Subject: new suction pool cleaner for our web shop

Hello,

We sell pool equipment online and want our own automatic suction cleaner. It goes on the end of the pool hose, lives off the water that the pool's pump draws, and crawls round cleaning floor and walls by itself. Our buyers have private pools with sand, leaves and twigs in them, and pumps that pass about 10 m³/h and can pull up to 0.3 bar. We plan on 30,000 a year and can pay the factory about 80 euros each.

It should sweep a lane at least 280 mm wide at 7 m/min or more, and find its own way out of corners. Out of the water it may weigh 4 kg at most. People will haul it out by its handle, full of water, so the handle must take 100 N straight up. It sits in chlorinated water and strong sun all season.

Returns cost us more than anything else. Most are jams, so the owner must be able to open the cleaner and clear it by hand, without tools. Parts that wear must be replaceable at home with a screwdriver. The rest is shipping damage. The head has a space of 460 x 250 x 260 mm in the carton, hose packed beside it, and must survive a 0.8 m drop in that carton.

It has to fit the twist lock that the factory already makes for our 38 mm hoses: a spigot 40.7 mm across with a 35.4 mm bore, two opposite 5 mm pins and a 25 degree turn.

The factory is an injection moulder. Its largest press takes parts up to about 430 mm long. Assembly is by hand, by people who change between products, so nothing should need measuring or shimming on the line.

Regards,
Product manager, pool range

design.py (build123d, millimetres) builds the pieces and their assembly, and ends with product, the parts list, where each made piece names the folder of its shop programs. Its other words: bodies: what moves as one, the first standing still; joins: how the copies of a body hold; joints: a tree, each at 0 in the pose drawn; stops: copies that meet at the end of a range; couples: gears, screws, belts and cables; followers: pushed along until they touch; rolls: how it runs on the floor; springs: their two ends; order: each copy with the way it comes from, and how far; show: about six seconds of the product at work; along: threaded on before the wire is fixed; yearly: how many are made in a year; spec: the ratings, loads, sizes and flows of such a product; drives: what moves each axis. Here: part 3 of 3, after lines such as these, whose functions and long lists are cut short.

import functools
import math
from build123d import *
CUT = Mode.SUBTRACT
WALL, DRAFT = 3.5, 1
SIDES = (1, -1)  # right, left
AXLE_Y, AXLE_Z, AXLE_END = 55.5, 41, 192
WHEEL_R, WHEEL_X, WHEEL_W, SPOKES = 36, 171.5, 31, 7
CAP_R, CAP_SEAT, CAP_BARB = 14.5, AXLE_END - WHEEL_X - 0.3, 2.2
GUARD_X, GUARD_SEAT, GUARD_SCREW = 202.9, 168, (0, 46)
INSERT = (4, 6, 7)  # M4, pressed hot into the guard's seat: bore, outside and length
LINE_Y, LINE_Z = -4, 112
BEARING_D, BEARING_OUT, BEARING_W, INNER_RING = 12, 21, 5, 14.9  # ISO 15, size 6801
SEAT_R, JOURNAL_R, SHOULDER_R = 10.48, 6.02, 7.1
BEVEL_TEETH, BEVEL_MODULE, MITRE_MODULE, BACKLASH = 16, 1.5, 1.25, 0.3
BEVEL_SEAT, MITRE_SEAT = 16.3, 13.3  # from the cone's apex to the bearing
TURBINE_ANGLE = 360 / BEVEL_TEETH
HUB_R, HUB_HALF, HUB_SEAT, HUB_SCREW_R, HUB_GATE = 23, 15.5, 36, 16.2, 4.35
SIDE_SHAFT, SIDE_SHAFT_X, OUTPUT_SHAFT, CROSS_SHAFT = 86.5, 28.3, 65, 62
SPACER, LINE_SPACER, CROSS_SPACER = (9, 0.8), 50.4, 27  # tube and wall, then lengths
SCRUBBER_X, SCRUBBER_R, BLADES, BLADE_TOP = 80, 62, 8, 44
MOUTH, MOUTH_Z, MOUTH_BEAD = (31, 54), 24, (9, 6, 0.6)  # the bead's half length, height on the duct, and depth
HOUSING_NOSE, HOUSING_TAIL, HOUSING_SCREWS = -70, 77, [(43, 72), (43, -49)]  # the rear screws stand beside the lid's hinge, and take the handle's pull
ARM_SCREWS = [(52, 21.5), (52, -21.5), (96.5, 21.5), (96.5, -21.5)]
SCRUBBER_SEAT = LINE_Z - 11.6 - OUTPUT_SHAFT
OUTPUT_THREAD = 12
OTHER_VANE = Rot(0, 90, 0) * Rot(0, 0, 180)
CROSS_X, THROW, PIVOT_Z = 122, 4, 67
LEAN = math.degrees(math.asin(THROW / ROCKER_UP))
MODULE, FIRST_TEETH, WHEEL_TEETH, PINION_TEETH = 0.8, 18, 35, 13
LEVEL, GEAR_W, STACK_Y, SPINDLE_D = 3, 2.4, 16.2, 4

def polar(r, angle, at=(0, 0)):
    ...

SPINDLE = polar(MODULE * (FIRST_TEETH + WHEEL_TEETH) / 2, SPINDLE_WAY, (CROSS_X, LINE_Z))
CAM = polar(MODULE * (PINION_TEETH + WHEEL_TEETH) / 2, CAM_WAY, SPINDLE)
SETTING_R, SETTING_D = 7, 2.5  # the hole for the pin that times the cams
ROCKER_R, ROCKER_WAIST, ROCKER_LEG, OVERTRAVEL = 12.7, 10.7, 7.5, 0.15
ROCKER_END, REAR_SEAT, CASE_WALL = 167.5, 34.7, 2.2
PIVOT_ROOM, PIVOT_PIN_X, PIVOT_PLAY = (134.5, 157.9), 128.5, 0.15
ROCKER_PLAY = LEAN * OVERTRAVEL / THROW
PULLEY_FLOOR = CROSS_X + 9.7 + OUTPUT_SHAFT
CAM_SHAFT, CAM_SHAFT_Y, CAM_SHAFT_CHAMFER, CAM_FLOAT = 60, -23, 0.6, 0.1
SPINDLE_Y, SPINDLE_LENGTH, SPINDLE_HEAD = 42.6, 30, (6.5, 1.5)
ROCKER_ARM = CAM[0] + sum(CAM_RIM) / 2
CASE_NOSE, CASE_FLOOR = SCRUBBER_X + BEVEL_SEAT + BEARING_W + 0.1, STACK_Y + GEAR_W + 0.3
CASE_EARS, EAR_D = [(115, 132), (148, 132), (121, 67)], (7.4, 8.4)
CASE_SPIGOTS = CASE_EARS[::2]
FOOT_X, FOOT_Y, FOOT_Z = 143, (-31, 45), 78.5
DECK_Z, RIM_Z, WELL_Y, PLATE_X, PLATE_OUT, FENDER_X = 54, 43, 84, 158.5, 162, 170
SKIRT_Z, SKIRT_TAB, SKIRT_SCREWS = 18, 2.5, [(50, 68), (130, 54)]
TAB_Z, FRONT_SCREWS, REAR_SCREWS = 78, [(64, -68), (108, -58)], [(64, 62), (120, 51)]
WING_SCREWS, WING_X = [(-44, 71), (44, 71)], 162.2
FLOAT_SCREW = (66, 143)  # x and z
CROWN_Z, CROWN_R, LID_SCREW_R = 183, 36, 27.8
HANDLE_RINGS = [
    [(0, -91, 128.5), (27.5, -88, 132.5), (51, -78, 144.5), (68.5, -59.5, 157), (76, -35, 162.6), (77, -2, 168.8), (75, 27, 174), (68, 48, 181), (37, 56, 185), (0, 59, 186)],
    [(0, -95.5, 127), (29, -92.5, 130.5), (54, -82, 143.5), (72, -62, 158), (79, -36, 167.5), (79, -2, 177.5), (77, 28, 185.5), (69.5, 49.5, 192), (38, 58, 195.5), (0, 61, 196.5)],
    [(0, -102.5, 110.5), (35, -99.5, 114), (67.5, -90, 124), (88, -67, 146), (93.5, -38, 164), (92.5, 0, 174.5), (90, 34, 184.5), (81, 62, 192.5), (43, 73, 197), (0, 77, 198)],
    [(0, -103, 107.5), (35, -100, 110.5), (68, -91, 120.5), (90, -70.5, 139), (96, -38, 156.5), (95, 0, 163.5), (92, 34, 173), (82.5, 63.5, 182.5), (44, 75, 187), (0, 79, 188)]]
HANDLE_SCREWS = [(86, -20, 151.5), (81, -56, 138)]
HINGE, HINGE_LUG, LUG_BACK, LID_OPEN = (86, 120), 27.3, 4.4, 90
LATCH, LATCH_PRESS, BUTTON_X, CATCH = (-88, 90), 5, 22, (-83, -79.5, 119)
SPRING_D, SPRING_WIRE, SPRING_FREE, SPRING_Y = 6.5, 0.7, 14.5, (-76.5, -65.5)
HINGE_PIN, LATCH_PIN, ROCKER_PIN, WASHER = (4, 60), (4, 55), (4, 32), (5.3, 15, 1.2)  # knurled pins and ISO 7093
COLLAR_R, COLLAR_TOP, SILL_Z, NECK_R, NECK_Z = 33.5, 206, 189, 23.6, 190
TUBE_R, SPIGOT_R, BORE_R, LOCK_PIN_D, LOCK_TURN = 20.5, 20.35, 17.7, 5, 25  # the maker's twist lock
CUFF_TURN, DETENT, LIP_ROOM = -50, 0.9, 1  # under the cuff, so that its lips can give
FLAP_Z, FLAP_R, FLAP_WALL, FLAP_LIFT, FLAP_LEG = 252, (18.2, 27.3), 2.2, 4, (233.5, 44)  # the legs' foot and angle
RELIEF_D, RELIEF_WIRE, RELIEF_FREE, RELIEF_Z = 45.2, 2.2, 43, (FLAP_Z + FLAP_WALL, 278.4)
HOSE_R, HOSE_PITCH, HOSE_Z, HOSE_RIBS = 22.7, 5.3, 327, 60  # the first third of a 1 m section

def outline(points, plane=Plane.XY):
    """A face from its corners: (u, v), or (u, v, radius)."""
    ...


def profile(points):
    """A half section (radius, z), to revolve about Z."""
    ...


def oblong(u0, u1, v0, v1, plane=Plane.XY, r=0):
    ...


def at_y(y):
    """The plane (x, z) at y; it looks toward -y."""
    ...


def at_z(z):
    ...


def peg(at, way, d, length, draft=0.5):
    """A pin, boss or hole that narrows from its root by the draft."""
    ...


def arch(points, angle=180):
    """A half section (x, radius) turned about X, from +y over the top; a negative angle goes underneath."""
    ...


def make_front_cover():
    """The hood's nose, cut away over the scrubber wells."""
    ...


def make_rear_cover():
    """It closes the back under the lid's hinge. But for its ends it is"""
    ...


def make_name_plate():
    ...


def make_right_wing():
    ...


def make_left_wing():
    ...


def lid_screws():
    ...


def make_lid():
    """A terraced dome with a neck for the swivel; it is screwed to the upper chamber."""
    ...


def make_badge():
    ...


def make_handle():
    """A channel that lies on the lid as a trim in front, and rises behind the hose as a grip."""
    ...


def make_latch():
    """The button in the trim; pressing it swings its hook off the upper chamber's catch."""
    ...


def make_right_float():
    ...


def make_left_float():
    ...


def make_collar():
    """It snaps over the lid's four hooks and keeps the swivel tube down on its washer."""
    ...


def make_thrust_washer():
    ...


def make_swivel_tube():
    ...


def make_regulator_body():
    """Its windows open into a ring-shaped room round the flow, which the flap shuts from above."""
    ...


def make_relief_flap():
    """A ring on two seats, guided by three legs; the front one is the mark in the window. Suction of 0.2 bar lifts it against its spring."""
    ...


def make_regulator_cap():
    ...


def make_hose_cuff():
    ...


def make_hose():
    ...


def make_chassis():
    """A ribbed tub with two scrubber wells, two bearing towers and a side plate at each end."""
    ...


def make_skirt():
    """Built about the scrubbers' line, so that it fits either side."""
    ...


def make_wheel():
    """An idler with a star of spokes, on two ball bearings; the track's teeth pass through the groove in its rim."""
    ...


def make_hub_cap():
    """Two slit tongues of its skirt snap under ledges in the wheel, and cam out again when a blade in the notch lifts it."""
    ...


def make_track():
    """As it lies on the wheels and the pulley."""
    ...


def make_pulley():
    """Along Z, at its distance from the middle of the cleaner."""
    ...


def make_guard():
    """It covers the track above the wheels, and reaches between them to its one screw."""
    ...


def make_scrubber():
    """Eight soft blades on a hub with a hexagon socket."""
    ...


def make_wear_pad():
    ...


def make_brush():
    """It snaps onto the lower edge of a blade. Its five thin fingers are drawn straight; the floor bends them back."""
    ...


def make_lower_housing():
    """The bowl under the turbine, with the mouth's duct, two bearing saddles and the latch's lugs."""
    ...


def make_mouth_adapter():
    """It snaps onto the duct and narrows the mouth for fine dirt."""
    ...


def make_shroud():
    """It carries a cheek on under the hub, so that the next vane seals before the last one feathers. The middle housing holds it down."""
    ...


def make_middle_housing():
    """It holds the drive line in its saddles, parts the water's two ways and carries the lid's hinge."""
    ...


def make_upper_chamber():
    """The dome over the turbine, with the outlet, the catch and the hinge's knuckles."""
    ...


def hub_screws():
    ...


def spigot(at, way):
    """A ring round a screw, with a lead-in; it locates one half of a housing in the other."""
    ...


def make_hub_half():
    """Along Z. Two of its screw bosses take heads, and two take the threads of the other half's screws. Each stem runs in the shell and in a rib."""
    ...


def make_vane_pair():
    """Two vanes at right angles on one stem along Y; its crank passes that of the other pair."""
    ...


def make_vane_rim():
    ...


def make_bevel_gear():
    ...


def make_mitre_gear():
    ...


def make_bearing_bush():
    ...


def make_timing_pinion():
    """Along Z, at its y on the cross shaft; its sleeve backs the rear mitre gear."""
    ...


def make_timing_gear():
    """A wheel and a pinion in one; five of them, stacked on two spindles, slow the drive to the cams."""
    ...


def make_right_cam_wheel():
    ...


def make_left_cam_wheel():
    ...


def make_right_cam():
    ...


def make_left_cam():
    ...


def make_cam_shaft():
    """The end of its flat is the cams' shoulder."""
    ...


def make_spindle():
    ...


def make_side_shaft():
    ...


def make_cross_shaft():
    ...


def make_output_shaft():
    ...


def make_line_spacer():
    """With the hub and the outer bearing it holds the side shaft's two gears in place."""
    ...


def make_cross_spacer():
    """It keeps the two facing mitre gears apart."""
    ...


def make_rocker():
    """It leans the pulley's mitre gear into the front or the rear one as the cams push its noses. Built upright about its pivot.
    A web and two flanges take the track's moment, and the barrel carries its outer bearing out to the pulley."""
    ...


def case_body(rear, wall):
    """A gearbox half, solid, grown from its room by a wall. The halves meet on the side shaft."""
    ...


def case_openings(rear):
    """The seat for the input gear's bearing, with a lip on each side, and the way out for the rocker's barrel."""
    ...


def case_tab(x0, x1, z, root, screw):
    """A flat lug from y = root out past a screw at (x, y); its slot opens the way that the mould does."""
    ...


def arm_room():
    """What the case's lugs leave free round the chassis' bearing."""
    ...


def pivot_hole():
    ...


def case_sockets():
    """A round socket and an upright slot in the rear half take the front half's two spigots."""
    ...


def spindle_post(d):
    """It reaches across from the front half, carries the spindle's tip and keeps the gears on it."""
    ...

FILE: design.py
@functools.cache
def case(rear):
    """One half of the right gearbox. Its nose holds the input gear's bearing, and so pilots the box on the side shaft;
    a lug under the middle housing and a foot on the deck, 46 mm apart, take the track's moment."""
    way = 1 if rear else -1
    end = REAR_SEAT + BEARING_W if rear else THROW + MITRE_SEAT + BEARING_W
    arm_x, arm_y = ARM_SCREWS[2]
    with BuildPart() as half:
        add(case_body(rear, CASE_WALL))
        add(Pos(0, LINE_Y, LINE_Z) * Rot(-90 * way, 0, 0) * arch([(CASE_NOSE - 0.1, 0), (CASE_NOSE + 0.05, 12.7), (CASE_NOSE + 8, 12.7), (CASE_NOSE + 8, 0)]))
        for x, z in CASE_EARS:
            r, above = EAR_D[rear] / 2, z > LINE_Z
            add(Solid.extrude_taper(oblong(x - r, x + r, z - r - 3 * above, z + r + 3 * (not above), at_y(LINE_Y), r - 0.1), (0, way * (WALL if rear else 9.5), 0), 0.7))
        add(case_tab(FOOT_X - 6, FOOT_X + 6, FOOT_Z, way * 10, (FOOT_X, FOOT_Y[rear])))
        add(case_tab(arm_x - 5, CASE_NOSE + 9.5, LINE_Z - WALL, LINE_Y + way * 10, (arm_x, LINE_Y + way * arm_y)).cut(arm_room()))
        if rear:
            add(Solid.extrude_taper(oblong(PIVOT_PIN_X - 1.8, PIVOT_ROOM[0] - 1, PIVOT_Z - 4, PIVOT_Z + 4, at_y(LINE_Y)), (0, 4.2 - LINE_Y, 0), DRAFT))
        add(case_body(rear, 0), mode=CUT)
        mouth = end - (BEARING_W if rear else 4.3)
        add(peg((CROSS_X, way * (end + 1), LINE_Z), (0, -way, 0), 24.6, end + 1 - mouth, 0.5))
        seat = [(0, end + 1), (8.5, end + 1), (8.5, end + 0.05), (SEAT_R, end + 0.05), (SEAT_R, mouth + 0.4), (SEAT_R + 0.4, mouth), (0, mouth)]
        add(Plane((CROSS_X, 0, LINE_Z), z_dir=(0, way, 0)) * Solid.revolve(profile(seat), 360, Axis.Z), mode=CUT)
        stop = CASE_FLOOR + 0.7  # it keeps the rocker's gear from bottoming in its mate
        add(peg((ROCKER_ARM, way * stop, LINE_Z), (0, -way, 0), 4.4, stop - THROW - ROCKER_WAIST - OVERTRAVEL, DRAFT))
        if rear:
            gears, floor = STACK_Y + 5 * LEVEL + GEAR_W + 0.2, REAR_SEAT + 1
            add([peg((SPINDLE[0], floor, SPINDLE[1]), (0, -1, 0), 9, floor - gears), peg((SPINDLE[0], floor, SPINDLE[1]), (0, 1, 0), 9, SPINDLE_Y - floor)])
            add([peg((SPINDLE[0], SPINDLE_Y, SPINDLE[1]), (0, -1, 0), SPINDLE_D - 0.04, 12, 0), peg((SPINDLE[0], SPINDLE_Y, SPINDLE[1]), (0, -1, 0), SPINDLE_D + 0.7, 0.5, 45)], mode=CUT)
            add([peg((CAM[0], floor, CAM[1]), (0, -1, 0), 8, floor - gears + LEVEL), peg((CAM[0], floor, CAM[1]), (0, 1, 0), 9, 3.6)])
            add([peg((CAM[0], CAM_SHAFT_Y + CAM_SHAFT + CAM_FLOAT, CAM[1]), (0, -1, 0), SPINDLE_D + 0.2, 9, 0), peg((CAM[0], gears - LEVEL, CAM[1]), (0, 1, 0), SPINDLE_D + 1, 0.5, 45)], mode=CUT)
            add([pivot_hole(), *case_sockets(), *(peg((x, LINE_Y, z), (0, 1, 0), 3.2, WALL, 0) for x, z in CASE_EARS)], mode=CUT)
        else:
            pad = -STACK_Y - GEAR_W - CAM_FLOAT  # the cam's thrust face
            add([peg((CAM[0], pad, CAM[1]), (0, -1, 0), 9, pad - CAM_SHAFT_Y + 2.3), spindle_post(8)])
            add([peg((CAM[0], CAM_SHAFT_Y - 0.3, CAM[1]), (0, 1, 0), SPINDLE_D + 0.2, 6, 0), peg((CAM[0], pad, CAM[1]), (0, -1, 0), SPINDLE_D + 1, 0.5, 45), spindle_post(SPINDLE_D + 0.15)], mode=CUT)
            x, z = polar(SETTING_R, 180 + TRAIN[5], CAM)
            add([peg((x, -CASE_FLOOR, z), (0, -1, 0), SETTING_D, CASE_WALL, 0), *(peg((x, LINE_Y, z), (0, -1, 0), 2.35, 7.5) for x, z in CASE_EARS)], mode=CUT)
            add([spigot((x, LINE_Y, z), (0, 1, 0)) for x, z in CASE_SPIGOTS])
        add(case_openings(rear), mode=CUT)
    return half.part


def make_right_front_case():
    return case(False)


def make_right_rear_case():
    return case(True)


def make_left_front_case():
    with BuildPart() as half:
        add(mirror(case(False), Plane.YZ, mode=Mode.PRIVATE))
    return half.part


def make_left_rear_case():
    with BuildPart() as half:
        add(mirror(case(True), Plane.YZ, mode=Mode.PRIVATE))
    return half.part


# ---------------------------------------------------------------- standard parts

def make_spring():
    """The room that its coils fill"""
    with BuildPart() as spring:
        revolve(oblong(SPRING_D / 2 - SPRING_WIRE, SPRING_D / 2, 0, SPRING_Y[1] - SPRING_Y[0], Plane.XZ), Axis.Z)
    return spring.part


def make_relief_spring():
    """The room that its coils fill"""
    return ring(RELIEF_D - 2 * RELIEF_WIRE, RELIEF_D, RELIEF_Z[1] - RELIEF_Z[0])


def ring(d0, d1, width):
    with BuildPart() as part:
        revolve(oblong(d0 / 2, d1 / 2, 0, width, Plane.XZ), Axis.Z)
    return part.part


def dowel(d, length):
    with BuildPart() as pin:
        revolve(profile([(0, 0), (d / 2 - 0.3, 0), (d / 2, 0.3), (d / 2, length - 0.3), (d / 2 - 0.3, length), (0, length)]), Axis.Z)
    return pin.part


def pan_screw(d, length, point=0.8):
    head, high = 1.9 * d, 0.8 * d
    with BuildPart() as screw:
        tip = [(0, -length), (0.1 * d, -length), (d / 2, point * d - length)] if point else [(0, -length), (d / 2, -length)]
        revolve(profile([*tip, (d / 2, 0), (head / 2, 0), (head / 2, high, 0.55 * high), (0, high)]), Axis.Z)
        for angle in (0, 90):
            add(Rot(0, 0, angle) * Solid.extrude(outline([(-0.55 * d, high), (0, 0.2 * high), (0.55 * d, high)], at_y(-0.1 * d)), (0, 0.2 * d, 0)), mode=CUT)
    return screw.part


def thumb_screw(d, length):
    """A stud in a moulded neck, which brings its flat grip out between the wheels."""
    with BuildPart() as screw:
        revolve(profile([(0, -length), (d / 2 - 0.4, -length), (d / 2, 0.4 - length), (d / 2, 0), (4.5, 0), (4.3, 16), (0, 16)]), Axis.Z)
        add(Solid.extrude_taper(oblong(-10, 10, -2.5, 2.5, at_z(14), 2), (0, 0, 16), DRAFT))
    return screw.part


# ---------------------------------------------------------------- assembly

def on(origin, z_dir, x_dir=None):
    return Plane(origin, x_dir=x_dir, z_dir=z_dir).location


def meshed(driver, phase, teeth, follower, others):
    """Where a tooth of the follower points, in degrees from +x toward +z."""
    way = math.degrees(math.atan2(follower[1] - driver[1], follower[0] - driver[0]))
    return (way + 180 + 180 / others - (phase - way) * teeth / others + 180 / others) % (360 / others) - 180 / others


HALF_TOOTH = 180 / BEVEL_TEETH
TRAIN = [meshed((CROSS_X, LINE_Z), HALF_TOOTH, FIRST_TEETH, SPINDLE, WHEEL_TEETH)]
for stage in range(5):
    TRAIN.append(meshed((SPINDLE, CAM)[stage % 2], TRAIN[-1], PINION_TEETH, (CAM, SPINDLE)[stage % 2], WHEEL_TEETH))
CENTRE, UP, DOWN = (0, LINE_Y, LINE_Z), (0, 0, 1), (0, 0, -1)
VANE_WAYS = [(0, *polar(1, TURBINE_ANGLE - 90 * k)) for k in range(2)]
SPOKE_WAYS = {-1: 101, 1: 91}
WHEELS = [(s, e) for s in SIDES for e in (-1, 1)]


def on_line(s, x, way=1):
    return on((s * x, LINE_Y, LINE_Z), (s * way, 0, 0), VANE_WAYS[0])


def on_scrubber(s, z, way=-1):
    return on((s * SCRUBBER_X, LINE_Y, z), (0, 0, way), (*polar(1, s * HALF_TOOTH - 90), 0))


def on_y(s, at, y, way, phase):
    u, v = polar(1, phase)
    return on((s * at[0], y, at[1]), (0, way, 0), (s * u, 0, v))


def on_cross(s, y, way):
    return on_y(s, (CROSS_X, LINE_Z), y, way, HALF_TOOTH)


def on_pulley(s, x, way=1):
    return on((s * x, THROW, LINE_Z), (s * way, 0, 0), (0, 1, 0))


def on_axle(s, e, x):
    return on((s * x, e * AXLE_Y, AXLE_Z), (s, 0, 0), (0, *polar(1, SPOKE_WAYS[e])))


def turned_round(s):
    return Rot(0, 0, 90 - 90 * s)


VANE_PLACES = [on(CENTRE, (0, *polar(s, TURBINE_ANGLE + 90 - 90 * k)), (s, 0, 0)) for k, s in enumerate(SIDES)]
BEARING_PLACES = [place for s in SIDES for place in (
    on_line(s, HUB_SEAT), on_line(s, SCRUBBER_X + BEVEL_SEAT), on_scrubber(s, LINE_Z - BEVEL_SEAT), on_scrubber(s, DECK_Z, 1),
    on_cross(s, -THROW - MITRE_SEAT, -1), on_cross(s, REAR_SEAT, 1), on_pulley(s, CROSS_X + MITRE_SEAT), on_pulley(s, ROCKER_END - BEARING_W),
    on_line(s, CROSS_X - MITRE_SEAT, -1), *(on_axle(s, e, WHEEL_X + z) for e in (-1, 1) for z in (0, CAP_SEAT - BEARING_W)))]
BODY_SCREWS = {
    "cover": [((s * x, y, TAB_Z + WALL), UP) for x, y in FRONT_SCREWS + REAR_SCREWS for s in SIDES],
    "foot": [((s * FOOT_X, y, FOOT_Z + WALL), UP) for s in SIDES for y in FOOT_Y],
    "housing": [((s * x, LINE_Y + y, LINE_Z + WALL), UP) for x, y in HOUSING_SCREWS for s in SIDES],
    "wing": [((s * (WING_X + WALL + 0.17), y, z), (s, 0, 0)) for s in SIDES for y, z in WING_SCREWS],
    "handle": [((s * x, y, z), DOWN) for x, y, z in HANDLE_SCREWS for s in SIDES],
    "float": [((s * FLOAT_SCREW[0], LINE_Y, FLOAT_SCREW[1] + WASHER[2]), UP) for s in SIDES]}

if __name__ == "__main__":
    skirt, wheel, hub_cap, track, pulley, guard = make_skirt(), make_wheel(), make_hub_cap(), make_track(), make_pulley(), make_guard()
    scrubber, wear_pad, brush, hub_half, vane_pair, vane_rim = make_scrubber(), make_wear_pad(), make_brush(), make_hub_half(), make_vane_pair(), make_vane_rim()
    bevel, mitre, bush, pinion, timing_gear, rocker = make_bevel_gear(), make_mitre_gear(), make_bearing_bush(), make_timing_pinion(), make_timing_gear(), make_rocker()
    side_shaft, cross_shaft, output_shaft, cam_shaft, spindle = make_side_shaft(), make_cross_shaft(), make_output_shaft(), make_cam_shaft(), make_spindle()
    line_spacer, cross_spacer, shroud = make_line_spacer(), make_cross_spacer(), make_shroud()
    inner, outer, washer, rocker_pin = ring(BEARING_D, INNER_RING, BEARING_W), ring(INNER_RING + 0.2, BEARING_OUT, BEARING_W), ring(*WASHER), dowel(*ROCKER_PIN)
    body_screw, skirt_screw, small_screw, case_screw = pan_screw(3.5, 13), pan_screw(3.5, 9.5), pan_screw(2.9, 13), pan_screw(2.9, 9.5)
    arm_screw, axle_screw, shaft_screw = pan_screw(3.5, 16), pan_screw(4.2, 13), pan_screw(4, 10, 0)
    guard_screw, guard_insert = thumb_screw(INSERT[0], 10), ring(*INSERT)
    assembly = Compound(children=[
        Pos() * make_chassis(),  # Chassis-1
        Pos() * make_front_cover(),  # Front cover-1
        Pos() * make_rear_cover(),  # Rear cover-1
        Pos() * make_name_plate(),  # Name plate-1
        Pos() * make_right_wing(),  # Right wing-1
        Pos() * make_left_wing(),  # Left wing-1
        *[Pos(0, LINE_Y) * turned_round(s) * skirt for s in SIDES],  # Skirt
        *[turned_round(s) * guard for s in SIDES],  # Guard
        *[on_axle(s, e, WHEEL_X) * wheel for s, e in WHEELS],  # Wheel
        *[on_axle(s, e, WHEEL_X) * hub_cap for s, e in WHEELS],  # Hub cap
        *[on_axle(s, e, AXLE_END) * washer for s, e in WHEELS],  # Washer
        *[Pos(s * FLOAT_SCREW[0], LINE_Y, FLOAT_SCREW[1]) * washer for s in SIDES],  # Washer
        *[on((s * (WHEEL_X + WHEEL_W / 2), 0, 0), (1, 0, 0), (0, 1, 0)) * track for s in SIDES],  # Track
        *[on_pulley(s, 0) * pulley for s in SIDES],  # Pulley
        *[on_scrubber(s, 0, 1) * scrubber for s in SIDES],  # Scrubber
        *[on_scrubber(s, 0, 1) * wear_pad for s in SIDES],  # Wear pad
        *[on_scrubber(s, 0, 1) * turned_round(e) * brush for s in SIDES for e in SIDES],  # Brush
        Pos(CENTRE) * make_lower_housing(),  # Lower housing-1
        Pos(CENTRE) * make_middle_housing(),  # Middle housing-1
        Pos(CENTRE) * make_upper_chamber(),  # Upper chamber-1
        Pos(0, LINE_Y, MOUTH_Z) * make_mouth_adapter(),  # Mouth adapter-1
        *[Pos(CENTRE) * turned_round(s) * shroud for s in SIDES],  # Shroud
        *[on_line(s, 0) * hub_half for s in SIDES],  # Hub half
        *[place * vane_pair for place in VANE_PLACES],  # Vane pair
        *[place * end * vane_rim for place in VANE_PLACES for end in (Pos(), OTHER_VANE)],  # Vane rim
        *[on_line(s, SIDE_SHAFT_X) * side_shaft for s in SIDES],  # Side shaft
        *[on_line(s, HUB_SEAT + BEARING_W) * line_spacer for s in SIDES],  # Line spacer
        *[place * bevel for s in SIDES for place in (on_line(s, SCRUBBER_X), on_scrubber(s, LINE_Z))],  # Bevel gear
        *[place * mitre for s in SIDES for place in (on_line(s, CROSS_X, -1), on_cross(s, -THROW, -1), on_cross(s, THROW, 1), on_pulley(s, CROSS_X))],  # Mitre gear
        *[place * output_shaft for s in SIDES for place in (on_scrubber(s, SCRUBBER_SEAT + OUTPUT_SHAFT), on_pulley(s, PULLEY_FLOOR - OUTPUT_SHAFT))],  # Output shaft
        *[place * bush for s in SIDES for place in (on_scrubber(s, DECK_Z + BEARING_W), on_pulley(s, ROCKER_END - BEARING_W))],  # Bearing bush
        *[place * inner for place in BEARING_PLACES],  # Bearing inner ring
        *[place * outer for place in BEARING_PLACES],  # Bearing outer ring
        Pos() * make_right_front_case(),  # Right front case-1
        Pos() * make_right_rear_case(),  # Right rear case-1
        Pos() * make_left_front_case(),  # Left front case-1
        Pos() * make_left_rear_case(),  # Left rear case-1
        *[on_cross(s, REAR_SEAT + BEARING_W, -1) * cross_shaft for s in SIDES],  # Cross shaft
        *[on_cross(s, -CROSS_SPACER / 2, 1) * cross_spacer for s in SIDES],  # Cross spacer
        *[on_cross(s, 0, 1) * pinion for s in SIDES],  # Timing pinion
        *[on_y(s, (SPINDLE, CAM)[k % 2], STACK_Y + (5 - k) * LEVEL, 1, TRAIN[k]) * timing_gear for s in SIDES for k in range(5)],  # Timing gear
        *[on_y(s, SPINDLE, SPINDLE_Y, -1, 0) * spindle for s in SIDES],  # Spindle
        *[on_y(s, CAM, CAM_SHAFT_Y, 1, TRAIN[5]) * cam_shaft for s in SIDES],  # Cam shaft
        on_y(1, CAM, STACK_Y, -1, TRAIN[5]) * make_right_cam_wheel(),  # Right cam wheel-1
        on_y(-1, CAM, STACK_Y, -1, TRAIN[5]) * make_left_cam_wheel(),  # Left cam wheel-1
        on_y(1, CAM, -STACK_Y, 1, TRAIN[5]) * make_right_cam(),  # Right cam-1
        on_y(-1, CAM, -STACK_Y, 1, TRAIN[5]) * make_left_cam(),  # Left cam-1

        *[Pos(0, 0, PIVOT_Z) * Rot(-LEAN, 0, 0) * turned_round(s) * rocker for s in SIDES],  # Rocker
        *[on((s * PIVOT_PIN_X, 0, PIVOT_Z), (s, 0, 0)) * rocker_pin for s in SIDES],  # Rocker pin
        Pos() * make_latch(),  # Latch-1
        on((-LATCH_PIN[1] / 2, *LATCH), (1, 0, 0)) * dowel(*LATCH_PIN),  # Latch pin-1
        on((0, SPRING_Y[0], LINE_Z), (0, 1, 0)) * make_spring(),  # Spring-1
        on((-HINGE_PIN[1] / 2, *HINGE), (1, 0, 0)) * dowel(*HINGE_PIN),  # Hinge pin-1
        Pos() * make_right_float(),  # Right float-1
        Pos() * make_left_float(),  # Left float-1
        Pos() * make_lid(),  # Lid-1
        Pos() * make_badge(),  # Badge-1
        Pos() * make_handle(),  # Handle-1
        Pos(0, LINE_Y) * make_collar(),  # Collar-1
        Pos(0, LINE_Y, NECK_Z) * make_thrust_washer(),  # Thrust washer-1
        Pos(0, LINE_Y) * make_swivel_tube(),  # Swivel tube-1
        Pos(0, LINE_Y) * make_regulator_body(),  # Regulator body-1
        Pos(0, LINE_Y) * make_relief_flap(),  # Relief flap-1
        Pos(0, LINE_Y, RELIEF_Z[0]) * make_relief_spring(),  # Relief spring-1
        Pos(0, LINE_Y) * Rot(0, 0, CUFF_TURN) * make_regulator_cap(),  # Regulator cap-1
        Pos(0, LINE_Y) * Rot(0, 0, CUFF_TURN) * make_hose_cuff(),  # Hose cuff-1
        Pos(0, LINE_Y) * make_hose(),  # Hose-1
        *[on(*place) * body_screw for places in BODY_SCREWS.values() for place in places],  # Body screw
        *[Pos(s * x, LINE_Y + y, LINE_Z + WALL) * arm_screw for x, y in ARM_SCREWS for s in SIDES],  # Arm screw
        *[on((s * x, LINE_Y + e * y, RIM_Z - SKIRT_TAB), DOWN) * skirt_screw for s in SIDES for x, y in SKIRT_SCREWS for e in SIDES],  # Skirt screw
        *[on_line(s, 0) * Pos(x, y, WALL) * small_screw for s in SIDES for x, y in hub_screws()[::2]],  # Small screw
        *[Pos(x, y, CROWN_Z) * small_screw for x, y in lid_screws()],  # Small screw
        *[on((s * x, LINE_Y + WALL, z), (0, 1, 0)) * case_screw for s in SIDES for x, z in CASE_EARS],  # Case screw
        *[on_axle(s, e, AXLE_END + WASHER[2]) * axle_screw for s, e in WHEELS],  # Axle screw
        *[turned_round(s) * on((GUARD_SEAT + WALL, *GUARD_SCREW), (1, 0, 0)) * guard_screw for s in SIDES],  # Guard screw
        *[turned_round(s) * on((GUARD_SEAT, *GUARD_SCREW), (-1, 0, 0)) * guard_insert for s in SIDES],  # Guard insert
        *[place * shaft_screw for s in SIDES for place in (on_scrubber(s, SCRUBBER_SEAT - 3), on_pulley(s, PULLEY_FLOOR + 2))],  # Shaft screw
        *[place * shaft_screw for s in SIDES for place in (on_scrubber(s, SCRUBBER_SEAT + OUTPUT_SHAFT, 1), on_pulley(s, PULLEY_FLOOR - OUTPUT_SHAFT, -1))],  # Shaft screw
    ])


# ---------------------------------------------------------------- product

NAVY, GREY, SILVER, BLUE, SLATE, WHITE, BLACK = "#2f365c plastic", "#a9aaac plastic", "#cfd0d2 plastic", "#2547bd plastic", "#3f4b55 plastic", "#f0eee6 plastic", "#222222 plastic"
ACETAL, FILLED, STAINLESS = "acetal (POM)", "PBT-GF30", "stainless steel 316"  # every plastic that the sun reaches is a light-stabilised grade
MADE = {
    "Chassis": (FILLED, GREY), "Front cover": ("ASA", NAVY), "Rear cover": ("ASA", GREY), "Name plate": ("acrylic", "#eef0f3 plastic"), "Right wing": ("ASA", NAVY), "Left wing": ("ASA", NAVY),
    "Skirt": ("copolyester", "clear"), "Guard": ("ASA", NAVY), "Wheel": (ACETAL, "#b9babd plastic"), "Hub cap": ("ASA", SILVER), "Track": ("TPU", "#2b2b2b rubber"), "Pulley": (ACETAL, BLACK),
    "Scrubber": ("TPU", "#6b6d70 plastic"), "Wear pad": ("HDPE", "#6b6d70 plastic"), "Brush": ("TPE", "#55575a plastic"),
    "Lower housing": (FILLED, SLATE), "Middle housing": (ACETAL, SLATE), "Upper chamber": (FILLED, SLATE), "Mouth adapter": ("TPU", "#e8c21a plastic"),
    "Shroud": (ACETAL, SLATE), "Right float": ("foam", "#3a3c40 plastic"), "Left float": ("foam", "#3a3c40 plastic"), "Hub half": (ACETAL, SLATE), "Vane pair": (FILLED, SLATE), "Vane rim": ("TPE", "#d9dde2 plastic"),
    "Side shaft": (STAINLESS, "stainless steel"), "Cross shaft": (STAINLESS, "stainless steel"), "Output shaft": (STAINLESS, "stainless steel"), "Cam shaft": (STAINLESS, "stainless steel"), "Spindle": (STAINLESS, "stainless steel"),
    "Line spacer": (STAINLESS, "stainless steel"), "Cross spacer": (STAINLESS, "stainless steel"),
    "Bevel gear": (ACETAL, WHITE), "Mitre gear": (ACETAL, WHITE), "Bearing bush": (ACETAL, WHITE), "Timing pinion": (ACETAL, WHITE), "Timing gear": (ACETAL, WHITE),
    "Right cam wheel": (ACETAL, WHITE), "Left cam wheel": (ACETAL, WHITE), "Right cam": (ACETAL, WHITE), "Left cam": (ACETAL, WHITE), "Rocker": (FILLED, SLATE),
    "Right front case": (FILLED, BLACK), "Right rear case": (FILLED, BLACK), "Left front case": (FILLED, BLACK), "Left rear case": (FILLED, BLACK),
    "Latch": (ACETAL, SILVER), "Spring": (STAINLESS, "stainless steel"), "Lid": ("ASA", NAVY), "Badge": ("acrylic", "#3a3c40 plastic"), "Handle": (FILLED, SILVER),
    "Collar": (ACETAL, SILVER), "Thrust washer": ("HDPE", WHITE), "Swivel tube": (ACETAL, SILVER), "Regulator body": ("PP", BLUE), "Regulator cap": ("PP", BLUE), "Relief flap": (ACETAL, "#d8c777 plastic"),
    "Relief spring": (STAINLESS, "stainless steel"), "Hose cuff": ("HDPE", BLUE)}
BEARING = {"bought": "ball bearing 6801, 12 x 21 x 5, acetal races and glass balls", "material": ACETAL, "finish": WHITE}
BOUGHT = {
    "Bearing inner ring": {**BEARING, "grams": 0.5}, "Bearing outer ring": {**BEARING, "grams": 1.5},
    "Hose": {"bought": "corrugated pool hose 38 mm, PE and EVA, with a plain end", "material": "LDPE", "finish": "#a9c8e8 plastic", "grams": 76, "flexible": True},
    "Washer": {"bought": "large washer ISO 7093 M5, stainless A4", "material": STAINLESS, "finish": "stainless steel", "grams": 1.5},
    "Guard screw": {"bought": "thumb screw M4 x 10, stainless A4 stud in a moulded grip", "material": STAINLESS, "finish": SILVER, "grams": 5.5,
                    "threads": [{"male": True, "d": 4, "pitch": 0.7, "from": [0, 0, -10], "to": [0, 0, 0]}]},
    "Guard insert": {"bought": "threaded insert M4 x 7 for hot pressing, stainless", "material": STAINLESS, "finish": "stainless steel", "grams": 0.9,
                     "threads": [{"male": False, "d": 4, "pitch": 0.7, "from": [0, 0, 0], "to": [0, 0, INSERT[2]]}]},
    **{name: {"bought": size, "material": STAINLESS, "finish": "stainless steel"} for name, size in {
        "Body screw": "TAPPING 3.5x13", "Skirt screw": "TAPPING 3.5x9.5", "Small screw": "TAPPING 2.9x13", "Case screw": "TAPPING 2.9x9.5", "Axle screw": "TAPPING 4.2x13",
        "Arm screw": "TAPPING 3.5x16", "Shaft screw": "ISO7045 M4x10"}.items()},  # the shaft screws have a nylon locking patch
    **{name: {"bought": kind % size, "material": STAINLESS, "finish": "stainless steel", "grams": grams} for name, kind, size, grams in (  # drawn smooth
        ("Hinge pin", "hinge pin %d x %d, knurled at one end, stainless A4", HINGE_PIN, 6), ("Latch pin", "hinge pin %d x %d, knurled at one end, stainless A4", LATCH_PIN, 5.5),
        ("Rocker pin", "hinge pin %d x %d, knurled at one end, stainless A4", ROCKER_PIN, 3.2))}}
pieces = {**{name: {"folder": name.lower().replace(" ", "_"), "material": material, "finish": finish} for name, (material, finish) in MADE.items()}, **BOUGHT}
pieces["Output shaft"]["threads"] = [{"male": False, "d": 4, "pitch": 0.7, "from": [0, 0, a], "to": [0, 0, b]} for a, b in ((0, OUTPUT_THREAD), (OUTPUT_SHAFT, OUTPUT_SHAFT - OUTPUT_THREAD))]


def copies(name, *numbers):
    return [f"{name}-{n}" for n in numbers]


def screws(where):
    first = list(BODY_SCREWS).index(where)
    start = sum(len(places) for places in list(BODY_SCREWS.values())[:first])
    return copies("Body screw", *range(start + 1, start + 1 + len(BODY_SCREWS[where])))


def put(names, way, travel, **more):
    return {"put": [names] if isinstance(names, str) else names, "from": list(way), "travel": travel, **more}


def hinge(name, parent, at, axis, **more):
    return {"name": name, "type": "hinge", "on": parent, "moves": name, "at": list(at), "axis": list(axis), **more}


X, Y, FORE = (1, 0, 0), (0, 1, 0), (0, -1, 0)
bodies = {
    "frame": [], "turbine": [*copies("Hub half", 1, 2), *copies("Small screw", 1, 2, 3, 4)],
    "vanes 1": ["Vane pair-1", *copies("Vane rim", 1, 2)], "vanes 2": ["Vane pair-2", *copies("Vane rim", 3, 4)], "latch": ["Latch-1"],
    "lid": ["Lid-1", "Badge-1", "Handle-1", "Upper chamber-1", "Collar-1", "Thrust washer-1", *screws("handle"), *copies("Small screw", 5, 6, 7, 8)],
    "swivel": ["Swivel tube-1", "Regulator body-1", "Regulator cap-1", "Hose cuff-1", "Hose-1"],  # the hose bends
    "relief": ["Relief flap-1"]}
joints = [
    hinge("turbine", "frame", CENTRE, X), *(hinge(f"vanes {k + 1}", "turbine", CENTRE, VANE_WAYS[k], range=[-6, 96]) for k in range(2)),
    hinge("latch", "frame", (0, *LATCH), (-1, 0, 0), range=[0, LATCH_PRESS]),  # with the lid open it rests 2.5 degrees further out, on the front cover
    hinge("lid", "frame", (0, *HINGE), (-1, 0, 0), range=[0, LID_OPEN], after={"latch": LATCH_PRESS}, holds_by="hand"),
    hinge("swivel", "lid", (0, LINE_Y, NECK_Z), UP),
    {"name": "relief", "type": "slide", "on": "swivel", "moves": "relief", "at": [0, LINE_Y, FLAP_Z], "axis": list(UP), "range": [0, FLAP_LIFT]}]
joins = [
    ["Name plate-1", "Front cover-1", "glue"], ["Badge-1", "Lid-1", "glue"], ["Collar-1", "Lid-1", "snap"], ["Mouth adapter-1", "Lower housing-1", "snap"],
    ["Latch pin-1", "Lower housing-1", "press"], ["Hinge pin-1", "Middle housing-1", "press"], ["Regulator body-1", "Swivel tube-1", "snap"], ["Regulator cap-1", "Regulator body-1", "weld"],
    ["Hose cuff-1", "Regulator cap-1", "snap"], ["Hose-1", "Hose cuff-1", "weld"],
    *([f"Vane rim-{k + 1}", f"Vane pair-{k // 2 + 1}", "overmould"] for k in range(4)), *([f"Hub cap-{k}", f"Wheel-{k}", "snap"] for k in range(1, 5))]
couples, followers = [], [{"joint": f"vanes {k}", "between": [f"Vane pair-{k}", "Middle housing-1"], "pushed": True} for k in (1, 2)]
stops = [{"joint": "lid", "at": LID_OPEN, "between": ["Upper chamber-1", "Middle housing-1"]}, {"joint": "latch", "at": LATCH_PRESS, "between": ["Latch-1", "Lower housing-1"]},
         {"joint": "relief", "at": 0, "between": ["Relief flap-1", "Regulator body-1"]}, {"joint": "relief", "at": FLAP_LIFT, "between": ["Relief flap-1", "Regulator cap-1"]}]
gearboxes, scrubbers, line_steps, outside_steps, under_steps = [], [], [], [], []
per_side = len(BEARING_PLACES) // 2

for i, (s, side) in enumerate(zip(SIDES, ("right", "left"))):
    out, Side = (s, 0, 0), side.capitalize()
    inner, outer = (copies(f"Bearing {ring_name} ring", *range(per_side * i + 1, per_side * (i + 1) + 1)) for ring_name in ("inner", "outer"))
    bearings = [[a, b] for a, b in zip(inner, outer)]
    line_bevel, scrubber_bevel = copies("Bevel gear", 2 * i + 1, 2 * i + 2)
    line_mitre, front_mitre, rear_mitre, pulley_mitre = copies("Mitre gear", *range(4 * i + 1, 4 * i + 5))
    (scrubber_shaft, pulley_shaft), (scrubber_bush, pulley_bush), (scrubber_screw, pulley_screw), brushes, wheels, caps, washers, axle_screws = (
        copies(name, 2 * i + 1, 2 * i + 2) for name in ("Output shaft", "Bearing bush", "Shaft screw", "Brush", "Wheel", "Hub cap", "Washer", "Axle screw"))
    hub, side_shaft, cross_shaft, pinion, spindle, cam_shaft, rocker, rocker_pin, pulley, track, scrubber, pad = (
        f"{name}-{i + 1}" for name in ("Hub half", "Side shaft", "Cross shaft", "Timing pinion", "Spindle", "Cam shaft", "Rocker", "Rocker pin", "Pulley", "Track", "Scrubber", "Wear pad"))
    cam_wheel, front_cam, front_case, rear_case = (f"{Side} {name}-1" for name in ("cam wheel", "cam", "front case", "rear case"))
    (bevel_screw, mitre_screw), line_spacer, cross_spacer = copies("Shaft screw", 2 * i + 5, 2 * i + 6), f"Line spacer-{i + 1}", f"Cross spacer-{i + 1}"
    train = copies("Timing gear", *range(5 * i + 1, 5 * i + 6))
    stages = [f"{side} cross shaft", *(f"{side} timing {k + 1}" for k in range(5)), f"{side} cams"]

    bodies["turbine"] += [side_shaft, line_spacer, line_bevel, line_mitre, *inner[:2], inner[8]]
    bodies[f"{side} scrubber"] = [scrubber, pad, *brushes, scrubber_shaft, scrubber_bevel, scrubber_bush, scrubber_screw, bevel_screw, *inner[2:4]]
    bodies[stages[0]] = [cross_shaft, front_mitre, cross_spacer, rear_mitre, pinion, *inner[4:6]]
    bodies.update({name: [gear] for name, gear in zip(stages[1:], train)})
    bodies[stages[6]] = [cam_shaft, cam_wheel, front_cam]
    bodies[f"{side} rocker"] = [rocker, *outer[6:8]]
    bodies[f"{side} pulley"] = [pulley, pulley_shaft, pulley_mitre, pulley_bush, pulley_screw, mitre_screw, *inner[6:8]]
    joints += [hinge(f"{side} scrubber", "frame", (s * SCRUBBER_X, LINE_Y, DECK_Z), UP), hinge(stages[0], "frame", (s * CROSS_X, 0, LINE_Z), Y),
               *(hinge(name, "frame", (s * (SPINDLE, CAM)[k % 2][0], STACK_Y + (5 - k) * LEVEL, (SPINDLE, CAM)[k % 2][1]), Y) for k, name in enumerate(stages[1:])),
               hinge(f"{side} rocker", "frame", (s * ROCKER_ARM, 0, PIVOT_Z), X, range=[-ROCKER_PLAY, 2 * LEAN + ROCKER_PLAY]), hinge(f"{side} pulley", f"{side} rocker", (s * ROCKER_END, THROW, LINE_Z), X)]
    couples += [{"follows": f"{side} scrubber", "drive": "turbine", "ratio": s, "between": [scrubber_bevel, line_bevel]},
                {"follows": stages[0], "drive": "turbine", "ratio": -s, "between": [front_mitre, line_mitre]},
                {"follows": f"{side} pulley", "drive": stages[0], "ratio": -s, "between": [pulley_mitre, rear_mitre]},  # forward; in reverse it meets the front gear
                *({"follows": stages[k + 1], "drive": stages[k], "ratio": -(PINION_TEETH if k else FIRST_TEETH) / WHEEL_TEETH, "between": [[*train, cam_wheel][k], [pinion, *train][k]]} for k in range(6))]
    stops += [{"joint": f"{side} rocker", "at": at, "between": [rocker, half]} for at, half in ((-ROCKER_PLAY, rear_case), (2 * LEAN + ROCKER_PLAY, front_case))]
    followers.append({"joint": f"{side} rocker", "between": [rocker, front_cam, cam_wheel], "pushed": True})
    back = (-s, 0, 0)
    for e, end, wheel, cap, k in zip((-1, 1), ("front", "rear"), wheels, caps, (9, 11)):
        bodies[f"{side} {end} wheel"] = [wheel, cap, *outer[k:k + 2]]
        joins += [[a, b, "press"] for j in (k, k + 1) for a, b in ((outer[j], wheel), (inner[j], "Chassis-1"))]
        outside_steps.append({"group": f"{side} {end} wheel", "steps": [{"put": [wheel]}, put(bearings[k], back, 10), put(bearings[k + 1], out, 20)]})
        joints.append(hinge(f"{side} {end} wheel", "frame", (s * AXLE_END, e * AXLE_Y, AXLE_Z), X))
        couples.append({"follows": f"{side} {end} wheel", "drive": f"{side} pulley", "between": [wheel, pulley], "belt": track})
    # Gears and bearings are light fits: hexagons and flats carry the torque; shoulders, spacers and screws hold them along their shafts
    joins += [[a, b, "press"] for a, b in (
        (side_shaft, hub), (line_bevel, side_shaft), (line_mitre, side_shaft), (scrubber_bevel, scrubber_shaft), (scrubber_bush, scrubber_shaft),
        (front_mitre, cross_shaft), (rear_mitre, cross_shaft), (pinion, cross_shaft), (pulley_mitre, pulley_shaft), (pulley_bush, pulley_shaft), (cam_wheel, cam_shaft), (front_cam, cam_shaft),
        (f"Guard insert-{i + 1}", "Chassis-1"), (spindle, rear_case), (rocker_pin, rear_case), *zip(inner, (hub, line_bevel, scrubber_bevel, scrubber_bush, front_mitre, pinion, pulley_mitre, pulley_bush, line_mitre)),
        *zip(outer[2:], ("Chassis-1", "Chassis-1", front_case, rear_case, rocker, rocker)))]
    joins += [[piece, scrubber, "snap"] for piece in (pad, *brushes)]

    # The cams are turned until a 2.5 mm setting pin drops through the front case into the front cam. It stays there until both gearboxes sit on their hexagons.
    gearboxes += [
        {"group": f"{side} rocker", "steps": [{"put": [rocker]}, put(bearings[6], back, 10), put(bearings[7], out, 10), put(pulley_mitre, back, 20), put(pulley_shaft, out, 70), put(mitre_screw, back, 15), put(pulley_bush, out, 55)]},
        {"group": f"{side} input", "steps": [{"put": [line_mitre]}, put(bearings[8], back, 10)]},
        {"group": f"{side} gearbox", "steps": [
            {"put": [rear_case]}, put(spindle, Y, 35), put(bearings[5], FORE, 50), put(pinion, FORE, 50), put(cross_shaft, FORE, 65), put(cam_shaft, FORE, 65), *(put(gear, FORE, 65) for gear in train),
            put(cam_wheel, FORE, 50), put(rear_mitre, FORE, 50), put(cross_spacer, FORE, 50), put(f"@{side} rocker", FORE, 50), put(rocker_pin, out, 35), put(f"@{side} input", FORE, 35),
            put(front_mitre, FORE, 20), put(bearings[4], FORE, 10), put(front_cam, FORE, 30), put(front_case, FORE, 45), put(copies("Case screw", *range(3 * i + 1, 3 * i + 4)), Y, 50)]}]
    scrubbers += [put(f"Guard insert-{i + 1}", out, 15), put(bearings[2], UP, 30), put(bearings[3], DOWN, 40), put(scrubber_bevel, UP, 30), put(scrubber_shaft, DOWN, 90), put(bevel_screw, UP, 30), put(scrubber_bush, DOWN, 45)]
    line_steps += [put(f"Shroud-{i + 1}", out, 30), put(bearings[0], out, 10), put(side_shaft, out, 20), put(line_spacer, out, 80), put(line_bevel, out, 30), put(bearings[1], out, 20)]
    outside_steps += [put(f"{Side} wing-1", out, 100), put(screws("wing")[2 * i:2 * i + 2], out, 50), put(pulley, out, 45), put(pulley_screw, out, 15),
                      put(f"@{side} front wheel", out, 35), put(f"@{side} rear wheel", out, 35), put(washers, out, 15), put(axle_screws, out, 25),
                      put(caps, out, 15), {"put": [track], "in_place": "wound"},  # it is stretched over the wheels
                      put(f"Guard-{i + 1}", out, 40), put(f"Guard screw-{i + 1}", out, 50)]
    under_steps += [put(f"Skirt-{i + 1}", DOWN, 50), put(copies("Skirt screw", *range(4 * i + 1, 4 * i + 5)), DOWN, 50), put(scrubber, DOWN, 50), put(scrubber_screw, DOWN, 45), put(pad, DOWN, 20), put(brushes, DOWN, 20)]

lock = {"at": [0, LINE_Y, 0], "axis": list(UP), "angle": LOCK_TURN}
order = [
    {"put": ["Chassis-1"]}, *scrubbers, put("Rear cover-1", UP, 80), put(screws("cover")[4:], UP, 80),
    {"group": "lower housing", "steps": [{"put": ["Lower housing-1"]}, put("Latch-1", FORE, 30), put("Latch pin-1", X, 60)]}, put("@lower housing", UP, 130), put("Spring-1", UP, 30), *gearboxes,
    *({"group": f"vanes {k}", "steps": [{"put": [f"Vane pair-{k}"]}, {"put": copies("Vane rim", 2 * k - 1, 2 * k), "in_place": "poured"}]} for k in (1, 2)),  # the rims are injection moulded on
    {"group": "drive line", "steps": [{"put": ["Hub half-2"]}, put("@vanes 2", X, 60), put("@vanes 1", X, 60), put("Hub half-1", X, 40), put(copies("Small screw", 1, 2), X, 30), put(copies("Small screw", 3, 4), (-1, 0, 0), 30), *line_steps]},
    put("@drive line", UP, 120), put("@right gearbox", X, 105), put("@left gearbox", (-1, 0, 0), 105), put(screws("foot"), UP, 80), put("Middle housing-1", UP, 70), put(copies("Arm screw", *range(1, 9)), UP, 60), put(screws("housing"), UP, 60),
    {"put": ["Upper chamber-1"], "turn": {"at": [0, CATCH[1] - 1.5, CATCH[2] + 2], "axis": list(X), "angle": 12}, "path": [[0, -2.4, 0], [0, 0, 80]]}, put("Hinge pin-1", X, 65),
    *outside_steps, {"put": ["Front cover-1"], "path": [[0, -4.7, 0], [0, 0, 12], [0, -90, 0]]}, put(screws("cover")[:4], UP, 80), put("Name plate-1", FORE, 10),
    put(["Right float-1", "Left float-1"], UP, 120), put(copies("Washer", 5, 6), UP, 30), put(screws("float"), UP, 40),
    {"group": "lid", "steps": [{"put": ["Lid-1"]}, put("Handle-1", UP, 100), put(screws("handle"), DOWN, 50), put("Badge-1", UP, 10)]},
    put("@lid", UP, 90), put(copies("Small screw", 5, 6, 7, 8), UP, 30), put("Thrust washer-1", UP, 20), put("Swivel tube-1", UP, 20), put("Collar-1", UP, 55), *under_steps, put("Mouth adapter-1", DOWN, 35),
    {"group": "regulator", "steps": [{"put": ["Regulator body-1"]}, put("Relief flap-1", UP, 40), put("Relief spring-1", UP, 20), put("Regulator cap-1", UP, 25)]}, put("@regulator", UP, 20, turn=lock),
    {"group": "hose", "steps": [{"put": ["Hose cuff-1"]}, put("Hose-1", UP, 35)]}, put("@hose", UP, 25, turn=lock)]

# No electrics: the pool's pump draws water from the mouth up the rear of the turbine and out through the swivel.
# The vanes sweep 54 cm3 a radian, so 0.1 bar across them gives 0.5 N m; most of the pump's 10 m3/h slips past them.
# Mouth, turbine and outlet then take 0.2 bar. Beyond that the relief flap (970 mm2, 19 N of spring) lifts, and at 0.3 bar its windows bypass about 5 m3/h.
# The floats leave 1.4 N of the weight under water, so the 4 N of suction from mouth and scrubbers holds the tracks on a wall.
# At 94 rpm of the turbine the pulleys move the tracks 8 m/min; the cams turn once in about three minutes.
product = {
    "name": "Tracked suction pool cleaner",
    "yearly": 30000,
    "pieces": pieces, "bodies": bodies, "joins": joins, "joints": joints, "couples": couples, "followers": followers, "stops": stops,
    "springs": [{"copy": "Spring-1", "from": ["latch", [0, SPRING_Y[0], LINE_Z]], "to": ["frame", [0, SPRING_Y[1], LINE_Z]]},
                {"copy": "Relief spring-1", "from": ["relief", [0, LINE_Y, RELIEF_Z[0]]], "to": ["swivel", [0, LINE_Y, RELIEF_Z[1]]]}],
    "drives": [{"joint": "turbine", "by": ["Middle housing-1", "Hub half-1"], "rated": 0.5, "peak": 1, "speed": 564}],  # the rotor is the whole hub with its four vanes
    "rolls": {"along": list(FORE), "wheels": [[f"{side} {end} wheel", f"Wheel-{2 * i + k + 1}"] for i, side in enumerate(("right", "left")) for k, end in enumerate(("front", "rear"))], "driven_by": "right front wheel"},  # the wheels run on the tracks, and these on the floor
    "order": order,
    "spec": {"size": [410, None, None], "grams": 3400, "loads": [{"on": "Handle-1", "newtons": 100, "way": list(UP), "at": list(HANDLE_RINGS[1][-1])}],
             "flows": [{"of": "water", "bar": 0.3, "in": [0, LINE_Y, MOUTH_Z + 2], "out": [0, LINE_Y, HOSE_Z + HOSE_RIBS * HOSE_PITCH - 5], "bore": 12}]},  # suction, not pressure; the bore is that between the vanes
    "show": [{"move": {"turbine": 720, "swivel": 90}, "seconds": 3, "steady": True}, {"move": {"latch": LATCH_PRESS}, "seconds": 0.4}, {"move": {"lid": 60}, "seconds": 1}, {"move": {"turbine": 1080}, "seconds": 1.6, "steady": True}]}
